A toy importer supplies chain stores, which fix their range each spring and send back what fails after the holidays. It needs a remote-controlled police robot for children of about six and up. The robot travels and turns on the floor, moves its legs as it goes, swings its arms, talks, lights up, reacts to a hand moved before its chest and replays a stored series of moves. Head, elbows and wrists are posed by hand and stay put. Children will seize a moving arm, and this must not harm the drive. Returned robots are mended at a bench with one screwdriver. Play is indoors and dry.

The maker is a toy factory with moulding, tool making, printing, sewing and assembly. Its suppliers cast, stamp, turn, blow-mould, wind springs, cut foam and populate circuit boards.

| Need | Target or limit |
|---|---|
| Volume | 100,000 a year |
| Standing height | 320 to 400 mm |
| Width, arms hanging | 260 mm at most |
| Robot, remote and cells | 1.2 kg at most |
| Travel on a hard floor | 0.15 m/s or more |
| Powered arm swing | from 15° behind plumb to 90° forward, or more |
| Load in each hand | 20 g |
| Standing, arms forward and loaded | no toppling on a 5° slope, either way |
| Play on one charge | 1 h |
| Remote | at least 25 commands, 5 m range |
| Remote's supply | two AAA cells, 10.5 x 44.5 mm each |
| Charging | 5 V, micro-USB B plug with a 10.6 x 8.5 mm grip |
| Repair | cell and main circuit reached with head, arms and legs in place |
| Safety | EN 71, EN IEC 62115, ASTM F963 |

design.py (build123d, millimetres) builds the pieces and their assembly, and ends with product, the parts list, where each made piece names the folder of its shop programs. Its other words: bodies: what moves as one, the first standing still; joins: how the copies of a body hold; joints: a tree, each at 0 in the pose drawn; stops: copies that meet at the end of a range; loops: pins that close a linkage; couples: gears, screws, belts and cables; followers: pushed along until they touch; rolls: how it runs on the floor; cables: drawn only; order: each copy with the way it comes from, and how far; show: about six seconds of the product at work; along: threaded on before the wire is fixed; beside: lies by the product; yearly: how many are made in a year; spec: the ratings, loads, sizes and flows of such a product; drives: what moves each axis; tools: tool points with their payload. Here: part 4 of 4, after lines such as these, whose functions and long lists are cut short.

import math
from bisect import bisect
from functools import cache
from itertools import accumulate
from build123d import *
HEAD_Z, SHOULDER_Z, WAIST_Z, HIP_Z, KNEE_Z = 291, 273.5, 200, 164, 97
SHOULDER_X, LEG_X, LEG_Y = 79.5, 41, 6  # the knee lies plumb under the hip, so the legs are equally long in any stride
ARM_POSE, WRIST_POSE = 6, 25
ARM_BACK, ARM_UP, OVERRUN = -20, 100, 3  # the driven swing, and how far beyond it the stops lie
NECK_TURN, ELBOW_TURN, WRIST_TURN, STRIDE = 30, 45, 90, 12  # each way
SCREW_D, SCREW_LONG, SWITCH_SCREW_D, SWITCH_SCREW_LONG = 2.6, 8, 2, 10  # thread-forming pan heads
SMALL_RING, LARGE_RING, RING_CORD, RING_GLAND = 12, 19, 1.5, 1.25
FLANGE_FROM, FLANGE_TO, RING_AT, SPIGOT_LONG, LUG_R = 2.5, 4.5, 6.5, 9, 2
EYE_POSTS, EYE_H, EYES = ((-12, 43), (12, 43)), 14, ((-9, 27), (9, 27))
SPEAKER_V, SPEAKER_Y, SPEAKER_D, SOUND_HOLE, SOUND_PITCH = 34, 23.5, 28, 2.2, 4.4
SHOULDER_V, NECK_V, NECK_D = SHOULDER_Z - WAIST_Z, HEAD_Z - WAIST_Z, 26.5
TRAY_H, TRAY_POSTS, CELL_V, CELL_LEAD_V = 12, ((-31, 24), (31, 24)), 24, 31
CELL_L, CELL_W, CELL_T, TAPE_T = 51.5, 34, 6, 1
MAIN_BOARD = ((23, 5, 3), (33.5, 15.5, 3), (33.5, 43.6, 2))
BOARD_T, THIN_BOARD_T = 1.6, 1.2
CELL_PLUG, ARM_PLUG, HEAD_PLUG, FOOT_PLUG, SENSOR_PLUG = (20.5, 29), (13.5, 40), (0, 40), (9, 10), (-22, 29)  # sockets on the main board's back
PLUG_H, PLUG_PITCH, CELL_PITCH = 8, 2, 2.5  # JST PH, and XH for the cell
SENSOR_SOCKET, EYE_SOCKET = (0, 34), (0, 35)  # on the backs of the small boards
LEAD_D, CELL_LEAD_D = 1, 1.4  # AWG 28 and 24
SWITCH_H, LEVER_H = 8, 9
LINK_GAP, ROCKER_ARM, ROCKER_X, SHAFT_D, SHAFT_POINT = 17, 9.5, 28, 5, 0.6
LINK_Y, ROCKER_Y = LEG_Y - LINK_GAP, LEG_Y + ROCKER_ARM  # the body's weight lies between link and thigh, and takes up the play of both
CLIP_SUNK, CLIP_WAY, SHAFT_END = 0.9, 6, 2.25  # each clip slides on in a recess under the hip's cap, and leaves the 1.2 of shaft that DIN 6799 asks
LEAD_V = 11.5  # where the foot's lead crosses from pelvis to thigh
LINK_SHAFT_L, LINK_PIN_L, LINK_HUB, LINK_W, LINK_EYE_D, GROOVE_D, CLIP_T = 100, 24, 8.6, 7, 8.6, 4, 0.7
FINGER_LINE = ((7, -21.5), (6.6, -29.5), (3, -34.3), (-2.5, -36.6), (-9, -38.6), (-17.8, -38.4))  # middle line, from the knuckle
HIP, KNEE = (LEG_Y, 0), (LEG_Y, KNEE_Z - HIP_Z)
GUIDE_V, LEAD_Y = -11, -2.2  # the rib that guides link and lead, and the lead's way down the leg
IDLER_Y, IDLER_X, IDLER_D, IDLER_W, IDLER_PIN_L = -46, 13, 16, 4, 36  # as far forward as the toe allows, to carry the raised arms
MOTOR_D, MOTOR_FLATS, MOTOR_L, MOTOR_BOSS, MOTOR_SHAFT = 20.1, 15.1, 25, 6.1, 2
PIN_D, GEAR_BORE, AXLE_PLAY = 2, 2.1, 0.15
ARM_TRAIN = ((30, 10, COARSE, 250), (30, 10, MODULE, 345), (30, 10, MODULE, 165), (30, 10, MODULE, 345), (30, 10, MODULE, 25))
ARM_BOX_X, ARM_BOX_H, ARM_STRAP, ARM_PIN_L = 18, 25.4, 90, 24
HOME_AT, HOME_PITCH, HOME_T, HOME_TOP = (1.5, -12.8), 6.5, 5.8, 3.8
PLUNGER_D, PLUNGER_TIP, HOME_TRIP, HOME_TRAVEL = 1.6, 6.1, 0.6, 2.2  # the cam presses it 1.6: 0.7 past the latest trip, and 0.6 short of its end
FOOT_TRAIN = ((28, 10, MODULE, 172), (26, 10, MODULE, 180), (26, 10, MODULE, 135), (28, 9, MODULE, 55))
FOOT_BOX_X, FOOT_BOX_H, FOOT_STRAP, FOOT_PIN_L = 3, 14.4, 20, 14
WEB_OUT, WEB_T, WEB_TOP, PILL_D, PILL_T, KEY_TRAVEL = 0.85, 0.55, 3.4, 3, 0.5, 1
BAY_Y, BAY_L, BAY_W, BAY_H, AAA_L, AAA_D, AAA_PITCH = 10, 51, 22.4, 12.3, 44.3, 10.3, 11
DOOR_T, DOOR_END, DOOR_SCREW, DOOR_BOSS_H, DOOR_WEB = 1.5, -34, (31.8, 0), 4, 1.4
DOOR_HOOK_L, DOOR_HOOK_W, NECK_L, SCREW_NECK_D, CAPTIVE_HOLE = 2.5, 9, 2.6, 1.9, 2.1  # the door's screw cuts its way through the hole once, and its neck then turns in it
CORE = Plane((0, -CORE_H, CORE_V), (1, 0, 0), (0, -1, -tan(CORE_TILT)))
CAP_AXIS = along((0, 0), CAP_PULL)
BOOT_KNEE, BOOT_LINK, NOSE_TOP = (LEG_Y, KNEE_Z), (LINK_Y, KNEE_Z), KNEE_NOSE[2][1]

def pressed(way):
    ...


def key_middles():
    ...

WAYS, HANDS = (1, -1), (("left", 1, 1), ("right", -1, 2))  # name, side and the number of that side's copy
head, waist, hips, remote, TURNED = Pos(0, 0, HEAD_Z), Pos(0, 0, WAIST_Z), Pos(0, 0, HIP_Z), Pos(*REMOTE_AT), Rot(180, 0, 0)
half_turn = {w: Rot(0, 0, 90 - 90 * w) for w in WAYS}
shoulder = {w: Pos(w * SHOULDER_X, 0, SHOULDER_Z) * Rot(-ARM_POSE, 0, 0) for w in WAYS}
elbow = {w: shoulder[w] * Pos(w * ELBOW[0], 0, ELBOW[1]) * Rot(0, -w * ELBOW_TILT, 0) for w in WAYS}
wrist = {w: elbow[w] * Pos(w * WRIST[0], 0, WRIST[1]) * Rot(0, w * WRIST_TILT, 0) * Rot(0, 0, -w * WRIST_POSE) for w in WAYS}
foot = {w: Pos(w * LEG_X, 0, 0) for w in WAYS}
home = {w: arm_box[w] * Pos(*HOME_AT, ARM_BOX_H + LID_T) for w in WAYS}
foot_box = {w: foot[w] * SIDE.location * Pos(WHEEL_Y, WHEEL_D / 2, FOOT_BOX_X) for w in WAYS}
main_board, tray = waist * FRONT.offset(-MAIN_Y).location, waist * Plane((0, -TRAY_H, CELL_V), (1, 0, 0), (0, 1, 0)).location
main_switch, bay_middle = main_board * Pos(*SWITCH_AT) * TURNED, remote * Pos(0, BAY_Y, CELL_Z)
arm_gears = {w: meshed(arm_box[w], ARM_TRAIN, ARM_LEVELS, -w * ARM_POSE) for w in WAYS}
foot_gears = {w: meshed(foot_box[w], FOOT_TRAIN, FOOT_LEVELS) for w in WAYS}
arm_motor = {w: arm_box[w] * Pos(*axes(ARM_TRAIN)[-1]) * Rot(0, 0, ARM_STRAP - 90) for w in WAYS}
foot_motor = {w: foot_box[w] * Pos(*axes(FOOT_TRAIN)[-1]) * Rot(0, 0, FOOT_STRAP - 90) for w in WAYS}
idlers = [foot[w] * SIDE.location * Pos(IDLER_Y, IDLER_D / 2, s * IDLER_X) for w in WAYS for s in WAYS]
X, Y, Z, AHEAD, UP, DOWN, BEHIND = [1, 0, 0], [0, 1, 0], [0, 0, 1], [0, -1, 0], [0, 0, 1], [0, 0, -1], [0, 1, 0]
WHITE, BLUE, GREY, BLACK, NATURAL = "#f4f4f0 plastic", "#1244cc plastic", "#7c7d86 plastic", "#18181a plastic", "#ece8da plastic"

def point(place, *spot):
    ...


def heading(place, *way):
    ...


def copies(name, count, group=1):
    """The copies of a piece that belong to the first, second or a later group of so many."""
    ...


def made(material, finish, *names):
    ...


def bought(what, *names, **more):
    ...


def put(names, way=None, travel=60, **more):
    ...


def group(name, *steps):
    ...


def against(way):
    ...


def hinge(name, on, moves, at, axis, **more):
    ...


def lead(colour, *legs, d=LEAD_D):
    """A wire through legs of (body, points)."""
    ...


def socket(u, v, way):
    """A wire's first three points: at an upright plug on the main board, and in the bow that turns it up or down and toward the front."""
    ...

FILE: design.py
def side_socket(u, v, way):
    """A wire's first four points: in a plug that faces the main board's side, and in the bow round that edge."""
    edge = MAIN_BOARD[-1][0]
    return [point(main_board, way * across, v, h) for across, h in ((abs(u) + 5, -3), (abs(u) + 9, -3), (edge + 1.4, 0.6), (edge - 2, 5.5))]


def in_torso(*spots):
    return [point(waist, *s) for s in spots]


HALVES = [f"{hand} {limb} {half}" for hand in ("Left", "Right") for limbs, halves in ((("pod", "forearm"), ("front", "back")), (("thigh", "boot"), ("outer", "inner"))) for limb in limbs for half in halves]
SCREWS = ("Torso", "Sensor board", "Tray", "Main board", "Helmet", "Eye board", "Pelvis", "Hip block", "Strap", "Arm lid", "Clutch", "Pod", "Upper arm", "Forearm", "Palm", "Thigh", "Boot", "Sole", "Foot case",
          "Foot lid", "Ballast", "Remote")
PILLS = copies("Key pill", len(key_middles()))
MOTOR = "small brushed DC motor 130, 3.7 V, 13000 rpm, knurled shaft, 100 nF across its brushes"
HOME_SWITCH = f"detector switch, pin plunger, closes at {HOME_TRIP} +- 0.3 of {HOME_TRAVEL} mm travel, 0.1 A"
MAIN_SWITCH = f"slide switch SPDT, silver contacts, 6 A at 28 V DC, 12.7 x 6.9, 4 mm travel, lever {LEVER_H}"
pieces = {
    **made("ABS", WHITE, "Chest", "Back", "Helmet front", "Helmet back", "Pelvis front", "Pelvis back", *HALVES, "Sole", "Hip block half", "Cell tray", "Remote top", "Remote bottom", "Battery door"),
    **made("ABS", BLUE, "Crest", "Chin insert", "Ear disc", "Back fin", "Side trim", "Shoulder cap", "Joint cap", "Shin insert", "Leg link"),
    **made("ABS", GREY, "Badge plate", "Finger set", *(f"{hand} {limb} {half}" for hand in ("Left", "Right") for limb in ("upper arm", "palm") for half in ("front", "back"))),
    **made("ABS", BLACK, "Core ring", "Sensor shroud", "Arm case", "Arm lid", "Motor strap"),
    **made("acetal (POM)", BLACK, "Foot case", "Foot lid"),
    **made("PC", "#101014 plastic", "Visor", "Emitter window", "Receiver window"),
    **made("PC", "#1a4be0 plastic", "Core lens"),
    **made("acetal (POM)", NATURAL, "Arm pinion", "Arm gear", "Arm last gear", "Clutch gear", "Coupling", "Spring cup", "Home cam", "Foot pinion", "Foot first gear", "Foot gear", "Axle gear", "Wheel", "Idler", "Rocker"),
    **made("TPE", "black rubber", "Tyre"),
    **made("silicone", "black rubber", "Keypad"),
    **made("cold-heading steel C10C", "zinc steel", "Hip shaft", "Link shaft", "Wheel axle"),
    **made("steel DC01", "zinc steel", "Ballast"),
    **made("spring steel", "steel", "Clutch spring"),
    **made("FR4", "green", "Main board", "Sensor board", "Eye board", "Remote board"),
    **bought(f"TAPPING {SCREW_D}x{SCREW_LONG}", *(f"{name} screw" for name in SCREWS)),
    **bought(f"TAPPING {SWITCH_SCREW_D}x{SWITCH_SCREW_LONG}", "Home switch screw"),
    **bought(f"ISO2338 {PIN_D}x{ARM_PIN_L}", "Arm pin"),
    **bought(f"ISO2338 {PIN_D}x{FOOT_PIN_L}", "Foot pin"),
    **bought(f"ISO2338 {PIN_D}x{IDLER_PIN_L}", "Idler pin"),
    **bought(f"ISO2338 {SHAFT_D}x{LINK_PIN_L}", "Link pin"),
    **bought(f"DIN6799 {GROOVE_D}", "Hip clip"),
    **bought(f"ORING {SMALL_RING}x{RING_CORD}", "Neck ring", "Wrist ring"),
    **bought(f"ORING {LARGE_RING}x{RING_CORD}", "Elbow ring"),
    **bought("CELL AAA", "AAA cell"),
    **bought(f"captive thread-forming pan head screw {SCREW_D} x {SCREW_LONG}, neck {SCREW_NECK_D} x {NECK_L}", "Door screw", material="steel", finish="zinc steel", grams=0.45,
             threads=[{"male": True, "d": SCREW_D, "pitch": -0.9, "from": [0, 0, -NECK_L], "to": [0, 0, -SCREW_LONG]}]),
    **bought(f"conductive carbon-silicone contact pill {PILL_D} x {PILL_T}, 100 ohm", "Key pill", material="silicone", finish="black rubber", grams=0.004),
    **bought(MOTOR, "Motor", material="steel", finish="zinc steel", grams=16.6),
    **bought(MOTOR, "Motor shaft", material="steel", finish="steel", grams=0.27),
    **bought(HOME_SWITCH, "Home switch", material="pbt", finish="black plastic", grams=0.52),
    **bought(HOME_SWITCH, "Home switch plunger", material="pbt", finish="red plastic", grams=0.01),
    **bought(MAIN_SWITCH, "Main switch", material="zinc steel", finish="zinc steel", grams=1.54),
    **bought(MAIN_SWITCH, "Main switch lever", material="pom", finish="black plastic", grams=0.3),
    **bought("lithium polymer pouch cell 603450, 3.7 V, 1200 mAh, 5 C, with 6 A protection board and its thermistor", "Lithium cell", material="foil pouch, lithium polymer", finish="#2a62c8 plastic", grams=21.6),
    **bought("double-sided foam tape, 1 thick", "Foam tape", material="foam", finish="black", grams=0.1),
    **bought("film-cone toy speaker, 28 round, 8 ohm, 0.5 W", "Speaker", material="zinc steel", finish="zinc steel", grams=5.5),
    **bought("infrared LED 3 mm, 940 nm, 100 mA", "Remote lamp", material="epoxy", finish="clear", grams=0.1),
    **bought("AAA battery contact, plus plate with solder tab", "Plus contact", material="steel", finish="nickel", grams=0.3),
    **bought("AAA battery contact, minus cone spring with solder tab", "Minus contact", material="spring steel", finish="nickel", grams=0.5, flexible=True),
    **bought("AAA battery contact, bridge of plate and cone spring", "Bridge contact", material="spring steel", finish="nickel", grams=0.8, flexible=True),
}
bodies = {
    "torso": ["Chest-1"],
    "head": ["Helmet front-1", "Helmet back-1", *copies("Helmet screw", 3), "Visor-1", "Crest-1", "Chin insert-1", *copies("Ear disc", 2), "Eye board-1", *copies("Eye board screw", 2), "Speaker-1"],
    "rocker": ["Rocker-1"],
    "switch lever": ["Main switch lever-1"],
}
joints = [
    hinge("neck", "torso", "head", point(head), Z, range=[-NECK_TURN, NECK_TURN], holds_by=["Neck ring-1", "Helmet back-1"]),
    hinge("rocker", "torso", "rocker", point(hips, 0, ROCKER_Y, 0), Y),
    {"name": "main switch", "type": "slide", "on": "torso", "moves": "switch lever", "at": point(main_switch, 0, 0, 4), "axis": X, "range": [0, 4], "holds_by": ["Main switch lever-1", "Main switch-1"]},
]
joins = [
    *([name, "Helmet front-1", "glue"] for name in ("Crest-1", "Chin insert-1")), *([name, "Helmet back-1", "glue"] for name in ("Speaker-1", *copies("Ear disc", 2))),
    ["Core ring-1", "Chest-1", "glue"], ["Back fin-1", "Back-1", "glue"], ["Badge plate-1", "Pelvis front-1", "glue"],
    ["Foam tape-1", "Cell tray-1", "glue"], ["Lithium cell-1", "Foam tape-1", "glue"],  # the tape's own adhesive, which peels
    ["Main switch-1", "Main board-1", "solder"], *([name, "Remote board-1", "solder"] for name in ("Remote lamp-1", "Plus contact-1", "Minus contact-1")),
    *(["Keypad-1", name, "overmould"] for name in PILLS),
]
stops = [{"joint": "neck", "at": NECK_TURN, "between": ["Helmet back-1", "Chest-1"]}, {"joint": "neck", "at": -NECK_TURN, "between": ["Helmet front-1", "Chest-1"]}]
loops, couples, followers, drives, tools, rollers, cables, order = [], [], [], [], [], [], [], []


def gear_train(name, on, output, gears, places, train, axis):
    """Bodies, hinges and couples from an output's gear back to the motor; gears are the copies that turn as one, stage by stage."""
    for k, (copy, place, (wheel, pinion, *_)) in enumerate(zip(gears[1:], places[1:], train), 1):
        stage = f"{name} motor" if k == len(train) else f"{name} gear {k}"
        bodies[stage] = copy
        joints.append(hinge(stage, on, stage, point(place), axis))
        couples.append({"follows": stage, "drive": output, "ratio": -wheel / pinion, "between": [copy[0], gears[k - 1][0]]})
        output = stage


def motor_steps(case, k, pinion, out):
    return [put(case), put([f"Motor-{k}", f"Motor shaft-{k}"], against(out)), put(f"Motor strap-{k}", against(out)), put(copies("Strap screw", 2, k), against(out), 20), put(pinion, out)]


for hand, w, n in HANDS:
    Hand, out = hand.capitalize(), [w, 0, 0]
    pod_front, pod_back, upper_front, upper_back, fore_front, fore_back, palm_front, palm_back = (f"{Hand} {limb} {half}-1" for limb in ("pod", "upper arm", "forearm", "palm") for half in ("front", "back"))
    thigh_outer, thigh_inner, boot_outer, boot_inner = (f"{Hand} {limb} {half}-1" for limb in ("thigh", "boot") for half in ("outer", "inner"))
    arm_stages = [[f"Clutch gear-{n}"], [f"Arm last gear-{n}"], *([name] for name in copies("Arm gear", 3, n)), [f"Arm pinion-{n}", f"Motor shaft-{n}"]]
    foot_stages = [[f"Axle gear-{n}"], *([name] for name in copies("Foot gear", 2, n)), [f"Foot first gear-{n}"], [f"Foot pinion-{n}", f"Motor shaft-{n + 2}"]]
    hip_cap, knee_cap, ankle_cap = copies("Joint cap", 3, n)
    rims, tyres, toe_wheels = copies("Wheel", 2, n), copies("Tyre", 2, n), copies("Idler", 2, n)
    bodies |= {
        f"{hand} arm": [pod_front, pod_back, upper_front, upper_back, *copies("Pod screw", 2, n),
                        *(f"{name}-{n}" for name in ("Shoulder cap", "Upper arm screw", "Elbow ring", "Coupling", "Clutch gear", "Clutch spring", "Spring cup", "Clutch screw", "Home cam"))],
        f"{hand} forearm": [fore_front, fore_back, *copies("Forearm screw", 2, n)],
        f"{hand} hand": [palm_front, palm_back, *(f"{name}-{n}" for name in ("Palm screw", "Finger set", "Wrist ring"))],
        f"{hand} plunger": [f"Home switch plunger-{n}"],
        f"{hand} thigh": [thigh_outer, thigh_inner, *copies("Thigh screw", 3, n), hip_cap, knee_cap],
        f"{hand} link": [f"Leg link-{n}"],
        f"{hand} boot": [boot_outer, boot_inner, ankle_cap, f"Motor-{n + 2}", f"Motor strap-{n + 2}", *copies("Strap screw", 2, n + 2), *copies("Sole screw", 4, n),
                         *(c for name, count in (("Boot screw", 2), ("Foot lid screw", 2), ("Foot pin", 3), ("Foot case screw", 3), ("Ballast screw", 3)) for c in copies(name, count, n)),
                         *(f"{name}-{n}" for name in ("Shin insert", "Link pin", "Sole", "Foot case", "Foot lid", "Idler pin", "Ballast"))],
        f"{hand} axle": [f"Wheel axle-{n}", f"Axle gear-{n}", *rims, *tyres],
        **{f"{hand} idler {k}": [name] for k, name in enumerate(toe_wheels, 1)},
    }
    wrist_range = [-WRIST_TURN + w * WRIST_POSE, WRIST_TURN + w * WRIST_POSE]
    swing = [ARM_BACK - OVERRUN - ARM_POSE, ARM_UP + OVERRUN - ARM_POSE]
    joints += [
        # Moves are timed from the home switch's edge; if one runs on, the lug meets its stop and the clutch slips.
        hinge(f"{hand} shoulder", "torso", f"{hand} arm", point(shoulder[w]), against(X), range=swing),
        hinge(f"{hand} elbow", f"{hand} arm", f"{hand} forearm", point(elbow[w]), heading(elbow[w], *Z), range=[-ELBOW_TURN, ELBOW_TURN], holds_by=[f"Elbow ring-{n}", fore_back]),
        hinge(f"{hand} wrist", f"{hand} forearm", f"{hand} hand", point(wrist[w]), heading(wrist[w], *Z), range=wrist_range, holds_by=[f"Wrist ring-{n}", fore_back]),
        {"name": f"{hand} home switch", "type": "slide", "on": "torso", "moves": f"{hand} plunger", "at": point(home[w], -HOME_AT[0], HOME_TOP, HOME_T / 2), "axis": DOWN, "range": [round(end - pressed(w), 3) for end in (0, HOME_TRAVEL)]},
        hinge(f"{hand} hip", "torso", f"{hand} thigh", point(hips * foot[w], 0, *HIP), against(X), range=[-STRIDE, STRIDE], holds_by="load"),  # passive: one foot's travel against the other's swings the legs
        hinge(f"{hand} knee", f"{hand} thigh", f"{hand} boot", point(foot[w], 0, *BOOT_KNEE), against(X)),
        hinge(f"{hand} link", "torso", f"{hand} link", point(hips * foot[w], 0, LINK_Y, 0), against(X)),
        hinge(f"{hand} wheels", f"{hand} boot", f"{hand} axle", point(foot_box[w]), X),
        *(hinge(f"{hand} idler {k}", f"{hand} boot", f"{hand} idler {k}", point(idlers[2 * n + k - 3]), X) for k in (1, 2)),
    ]
    gear_train(f"{hand} shoulder", "torso", f"{hand} shoulder", arm_stages, arm_gears[w], ARM_TRAIN, against(X))
    gear_train(f"{hand} foot", f"{hand} boot", f"{hand} wheels", foot_stages, foot_gears[w], FOOT_TRAIN, X)
    loops += [{"between": [f"{hand} link", f"{hand} boot"], "at": point(foot[w], 0, *BOOT_LINK), "axis": X},
              {"between": [f"{hand} thigh", "rocker"], "type": "slot", "at": point(hips, w * ROCKER_X, ROCKER_Y, 0), "axis": list(Vector(w * ROCKER_X, ROCKER_ARM).normalized()),
               "along": list(Vector(-w * ROCKER_ARM, ROCKER_X).normalized())}]
    followers.append({"joint": f"{hand} home switch", "between": [f"Home switch plunger-{n}", f"Home cam-{n}"], "toward": -1})
    stops += [*({"joint": f"{hand} shoulder", "at": end, "between": [pod_front, shell]} for end, shell in zip(swing, ("Chest-1", "Back-1"))),
              *({"joint": f"{hand} elbow", "at": s * w * ELBOW_TURN, "between": pair} for s, pair in ((1, [fore_front, upper_front]), (-1, [fore_back, upper_back]))),
              *({"joint": f"{hand} wrist", "at": end, "between": [palm_back, fore_front]} for end in wrist_range),
              *({"joint": f"{hand} hip", "at": s * STRIDE, "between": [thigh_inner, "Link shaft-1"]} for s in WAYS)]
    drives += [{"joint": f"{hand} shoulder", "by": [f"Motor-{n}", f"Motor shaft-{n}"], "rated": 0.1, "peak": 0.2, "speed": 220},  # 243 to 1; the clutch sets the peak
               {"joint": f"{hand} wheels", "by": [f"Motor-{n + 2}", f"Motor shaft-{n + 2}"], "rated": 0.027, "peak": 0.07, "speed": 900}]  # 59 to 1; the bridge's current limit sets the peak
    tools.append({"on": f"Finger set-{n}", "at": point(wrist[w], w * FINGER_LINE[4][0], 0, FINGER_LINE[4][1]), "payload_kg": 0.02})
    rollers += [[f"{hand} wheels", *tyres], *([f"{hand} idler {k}", name] for k, name in enumerate(toe_wheels, 1))]
    joins += [[f"Shoulder cap-{n}", pod_back, "glue"], [hip_cap, thigh_outer, "glue"], [knee_cap, thigh_outer, "glue"], [ankle_cap, boot_outer, "glue"], *([f"Link pin-{n}", half, "press"] for half in (boot_outer, boot_inner)),
              [*arm_stages[-1], "press"], [*foot_stages[-1], "press"], *([name, f"Wheel axle-{n}", "press"] for name in (f"Axle gear-{n}", *rims)), *([tyre, rim, "press"] for tyre, rim in zip(tyres, rims))]  # the tyres are stretched over a ridge
    front = {at: heading(place, *AHEAD) for at, place in (("pod", shoulder[w]), ("elbow", elbow[w]), ("wrist", wrist[w]))}
    order += [
        group(f"{hand} clutch", put(f"Coupling-{n}"), *(put(f"{name}-{n}", against(out), 30) for name in ("Clutch gear", "Clutch spring", "Spring cup", "Clutch screw"))),
        group(f"{hand} gearbox", *motor_steps(f"Arm case-{n}", n, f"Arm pinion-{n}", out), put(copies("Arm pin", 2, n), out), *(put(stage, out) for stage in arm_stages[4:0:-1]), put(f"@{hand} clutch", out),
              put(f"Arm lid-{n}", out), put(copies("Arm lid screw", 3, n), out, 20), put([f"Home switch-{n}", f"Home switch plunger-{n}"], out),
              put(copies("Home switch screw", 2, n), out, 20), put(f"Home cam-{n}", out)),
        group(f"{hand} hand", put(palm_front), put(f"Finger set-{n}", against(front["wrist"])), put(palm_back, against(front["wrist"])), put(f"Palm screw-{n}", against(front["wrist"]), 30),
              put(f"Wrist ring-{n}", heading(wrist[w], *Z), 15)),
        group(f"{hand} upper arm", put(upper_front), put(upper_back, against(front["pod"])), put(f"Upper arm screw-{n}", against(front["pod"]), 30), put(f"Elbow ring-{n}", heading(elbow[w], *DOWN), 15)),
        group(f"{hand} arm", put(fore_front), put(f"@{hand} upper arm", against(front["elbow"])), put(f"@{hand} hand", against(front["elbow"])), put(fore_back, against(front["elbow"])),
              put(copies("Forearm screw", 2, n), against(front["elbow"]), 35), put(pod_front, front["pod"]), put(f"@{hand} gearbox", against(out)), put(pod_back, against(front["pod"])),
              put(copies("Pod screw", 2, n), against(front["pod"]), 40), put(f"Shoulder cap-{n}", heading(shoulder[w] * half_turn[w], *CAP_AXIS.z_dir), 30)),
        group(f"{hand} axle", put(f"Wheel axle-{n}"), put(f"Axle gear-{n}", X)),
        *(group(f"{hand} wheel {k}", put(rim), put(tyre, X, 15)) for k, rim, tyre in zip((1, 2), rims, tyres)),
        group(f"{hand} foot drive", *motor_steps(f"Foot case-{n}", n + 2, f"Foot pinion-{n}", X), put(copies("Foot pin", 3, n), X), *(put(stage, X) for stage in foot_stages[3:0:-1]), put(f"@{hand} axle", X),
              put(f"Foot lid-{n}", X), put(copies("Foot lid screw", 2, n), X, 20), put(f"@{hand} wheel 1", X), put(f"@{hand} wheel 2", against(X))),
        group(f"{hand} idlers", put(f"Idler pin-{n}"), put(toe_wheels[0], X), put(toe_wheels[1], against(X))),
        group(f"{hand} sole", put(f"Sole-{n}"), put(f"@{hand} idlers", UP), put(f"Ballast-{n}", UP), put(copies("Ballast screw", 3, n), UP, 20), put(f"@{hand} foot drive", UP), put(copies("Foot case screw", 3, n), UP, 40)),
        # The sole goes on the open boot and the thigh's inner half on before the outer, so the foot's lead is laid into its notches in plain view.
        group(f"{hand} leg", put(boot_outer), put(ankle_cap, out, 20), *(put(f"{name}-{n}", against(out)) for name in ("Shin insert", "Link pin", "Leg link")), put(f"@{hand} sole", DOWN),
              put(copies("Sole screw", 4, n)[n - 1::2], DOWN, 20), put(boot_inner, against(out)), put(copies("Boot screw", 2, n), against(out), 45), put(copies("Sole screw", 4, n)[2 - n::2], DOWN, 20),
              put(thigh_inner, against(out)), put(thigh_outer, out), put(copies("Thigh screw", 3, n), against(out), 45), put(knee_cap, out, 20)),
    ]

order += [
    # Standing straight, each leg takes the hip shaft, then the link shaft, then the rocker's ball; the thigh's rib holds the link's eye in line.
    group("legs", put("Hip block half-2"), put(["Rocker-1", "Hip shaft-1", "Link shaft-1"], UP), put("Hip block half-1", UP), put("Hip block screw-1", UP, 20), put("Hip block screw-2", DOWN, 20),
          put("@left leg", X, 70), put("@right leg", against(X), 70), *(put(f"Hip clip-{n}", path=[[0, -CLIP_WAY, 0], [15 * w, 0, 0]]) for _, w, n in HANDS), put("Joint cap-1", X, 20), put("Joint cap-4", against(X), 20)),
    group("main board", put("Main board-1"), put(["Main switch-1", "Main switch lever-1"], BEHIND, 20)),
    group("back", put("Back-1"), put("Back fin-1", BEHIND, 20)),
    group("face", put("Helmet front-1"), put("Visor-1", BEHIND), put("Eye board-1", BEHIND), put(copies("Eye board screw", 2), BEHIND, 30), put(["Crest-1", "Chin insert-1"], AHEAD, 30)),
    group("nape", put("Helmet back-1"), put("Speaker-1", AHEAD)),
    group("belt", put("Pelvis front-1"), put("Badge plate-1", AHEAD, 30)),
    # Contacts and lamp are soldered to the bare board, from its underside; the bottom shell then comes down over them.
    group("remote board", put("Remote board-1"), put(["Plus contact-1", "Minus contact-1", "Remote lamp-1"], DOWN, 15)),
    group("keypad", put(PILLS), put("Keypad-1", UP)),
    group("remote", put("Remote top-1"), put("@keypad", DOWN), put("@remote board", DOWN), put("Remote bottom-1", DOWN), put(copies("Remote screw", 4), DOWN, 25), put("Bridge contact-1", DOWN, 25),
          put(copies("AAA cell", 2), DOWN, 25), put("Battery door-1", turn={"at": point(remote, DOOR_END, BAY_Y, DOOR_T), "axis": Y, "angle": 20}, path=[[3.3, 0, -1.2], [0, 0, -20]]), put("Door screw-1", DOWN, 20)),
    put("Chest-1"), put("Core lens-1", heading(CORE.location, *Z), 20), put("Core ring-1", heading(CORE.location, *Z), 20), put([*copies("Emitter window", 2), "Receiver window-1"], BEHIND),
    put("Sensor shroud-1", BEHIND), put("Sensor board-1", BEHIND), put(copies("Sensor board screw", 2), BEHIND, 40), put("Cell tray-1", BEHIND), put(copies("Tray screw", 2), BEHIND, 30), put("Foam tape-1", BEHIND), put("Lithium cell-1", BEHIND),
    put("@main board", BEHIND), put(copies("Main board screw", 4), BEHIND, 30),
    put("@right arm", BEHIND, 120), put("@left arm", BEHIND, 120), put(copies("Side trim", 2), BEHIND), put("@belt", AHEAD, 90), put("@legs", BEHIND, 160),
    put("Neck ring-1", UP, 15), put("@face", AHEAD), put("@nape", BEHIND), put(copies("Helmet screw", 3), BEHIND, 45), put("Ear disc-1", X, 20), put("Ear disc-2", against(X), 20),
    # Every lead is plugged into the open back of the main board now, the cell's last. The last seven screws also open the robot for service, and all that has a lead stays in the chest.
    put("@back", BEHIND, 80), put(copies("Torso screw", 4), BEHIND, 50), put("Pelvis back-1", BEHIND, 90), put(copies("Pelvis screw", 3), BEHIND, 50), put("@remote", UP),
]

# Rails: cell, 3.7 V, about 0.7 A in play, 2 A with all drives at their rating and 4.1 A at their peak. It passes plug J1 (two 3 A contacts and two AWG 24 wires a pole), a resettable fuse that holds 3 A and trips by 5,
# the 6 A main switch and copper for 5 A, to the bridges, the amplifier and a 3 V, 0.3 A low-drop regulator for the logic. This path has about 0.15 ohm, so a cell at 3.5 V still gives 2.9 V at the peak. USB, 5 V, charges at 0.5 A.
# Shoulder motors: bridge U4, plugs J2 and J3, whose other two pins read the home switches. Foot motors: bridge U5, plugs J5 and J6. Each bridge limits its motor to 0.9 A, and reports a fault to the controller.
# Eye lamps and speaker: plug J4. Infrared emitters, receiver and core lamp: plug J7. The main switch cuts all drives; there is no brake, encoder or fan.
# Each kind of lead has a plug of its own: cell XH 4, feet PH 2, shoulders PH 4, head PH 5, sensors PH 6.
for hand, w, n in HANDS:
    for k, (colour, s) in enumerate((("red", 1), ("black", -1))):
        (u, v), x = ARM_PLUG, w * (ARM_PLUG[0] - PLUG_PITCH * (0.5 + k))
        terminal = point(arm_motor[w], s * 6.6, 0, -MOTOR_L - 3)
        cables.append(lead(colour, ("torso", *socket(x, v, 1), *in_torso((x, 10, 46), (w * (4 - 2 * k), 2 + 2 * w, v + 5.5 + k), (-w * (12.5 + k), w * (6 + 2 * s), 50 - s), (-w * 14, terminal[1], 58)), terminal)))
        x, terminal = w * (u + PLUG_PITCH * (0.5 + k)), point(home[w], -5.08 * k, -5, HOME_T / 2)
        cables.append(lead("yellow", ("torso", *socket(x, v, 1), *in_torso((x, 10, 45.6), (w * 22, 3 + 1.5 * k, 43), (w * 30, 1 + 1.5 * k, 43), (w * 41, terminal[1], 43.3), (w * 46.5, terminal[1], 49)), terminal)))
        u, v, x, y = w * FOOT_PLUG[0] + s, FOOT_PLUG[1], w * LEG_X, 0.55 * s
        terminal = point(foot_motor[w], -s * 6.6, 0, -MOTOR_L - 2.5)
        cables.append(lead(colour, ("torso", *socket(u, v, -1), *in_torso((u, 15, 0)), *(point(hips, w * p, q + y, r) for p, q, r in ((12, 4, 21), (17, 0, LEAD_V + 1), (23, 0, LEAD_V)))),
                           (f"{hand} thigh", *(point(hips, w * p, q + y, r) for p, q, r in ((30, 0, LEAD_V), (34, -1, 8), (35, LEAD_Y, 0), (35, LEAD_Y, GUIDE_V), (37, LEAD_Y, -32), (LEG_X, LEAD_Y, -50)))),
                           (f"{hand} boot", (x, LEAD_Y + y, NOSE_TOP - 1), (x, LEAD_Y + y, KNEE_Z - 12), (x - 6, 6 + y, 63), (x - 20, 6 - 2 * s, 46), *([(x - 25.2, 8.3, 33)] if s < 0 else []), terminal)))
for k, colour in enumerate(("red", "red", "black", "black")):
    s, end = k - 1.5, CELL_V - CELL_LEAD_V
    cables.append(lead(colour, ("torso", point(tray, CELL_L / 2, end - 1.5 * s, 1.4 + TAPE_T + CELL_T / 2), point(tray, CELL_L / 2 + 3.5, end - 1.5 * s, 10), *side_socket(CELL_PLUG[0], CELL_PLUG[1] + CELL_PITCH * s, 1)[::-1]), d=CELL_LEAD_D))
for colour, s in (("red", 1), ("black", -1)):
    eyes, speaker = [(s, 1, 27), (s, -3, EYE_SOCKET[1] - 0.5), (s, THIN_BOARD_T - EYE_H + PLUG_H, EYE_SOCKET[1])], [(1.3 * s, 8, 21), (1.3 * s, SPEAKER_Y - 3.7, SPEAKER_V - 8.9)]
    for pair, y, ends in ((-3, -0.7, eyes), (3, 0.7, speaker)):  # two pins feed the eyes and two the speaker; the middle one is empty
        u = HEAD_PLUG[0] + pair + s
        cables.append(lead(colour if y < 0 else "white", ("torso", *socket(u, HEAD_PLUG[1], 1), *in_torso((u, 9, 46.3), (0.7 * u, y + 1.5, 52), (s * 0.8, y, 70), (s * 0.8, y, NECK_V))),
                           ("head", *(point(head, *spot) for spot in ((s * 0.8, y, SPIGOT_LONG + 4), *ends)))))
for k, colour in enumerate(("red", "black", "grey", "grey", "grey", "grey")):  # the sensor board's ribbon
    s = 1.05 * (k - 2.5)
    cables.append(lead(colour, ("torso", *side_socket(SENSOR_PLUG[0], SENSOR_PLUG[1] + PLUG_PITCH * (k - 2.5), -1),
                                *in_torso((0.7 * s - 20, 2, 36 + 0.8 * s), (1.3 * s - 8, -4, 45), (1.3 * s - 2, -12.5, 45.2), (1.5 * s, -15, 42), (2 * k - 5, -15, SENSOR_SOCKET[1] + 4.4)))))

product = {
    "name": "Remote-controlled police robot",
    "yearly": 100000,
    "pieces": pieces,
    "bodies": bodies,
    "joins": joins,
    "joints": joints,
    "stops": stops,
    "loops": loops,
    "couples": couples,
    "followers": followers,
    "drives": drives,
    "tools": tools,
    "rolls": {"along": AHEAD, "wheels": rollers},
    "beside": ["Remote bottom-1"],
    "cables": cables,
    "order": order,
    "show": [
        {"light": True, "seconds": 0.4},
        {"move": {"roll": 50, "left hip": 10, "right shoulder": 35, "left shoulder": -20}, "seconds": 1},
        {"move": {"roll": 110, "left hip": -10, "right shoulder": -20, "left shoulder": 35}, "seconds": 1.2},
        {"move": {"roll": 150, "left hip": 0, "right shoulder": 88, "left shoulder": 88, "neck": 25}, "seconds": 1.4},
        {"move": {"neck": -25, "left elbow": 30, "right elbow": -30, "left wrist": 90, "right wrist": -90}, "seconds": 1},
        {"move": {"roll": 0, "neck": 0, "left shoulder": 0, "right shoulder": 0, "left elbow": 0, "right elbow": 0, "left wrist": 0, "right wrist": 0}, "seconds": 1.5},
    ],
    "spec": {"size": [None, None, 359], "grams": 1050, "volts": 3.7, "run_hours": 1},
}
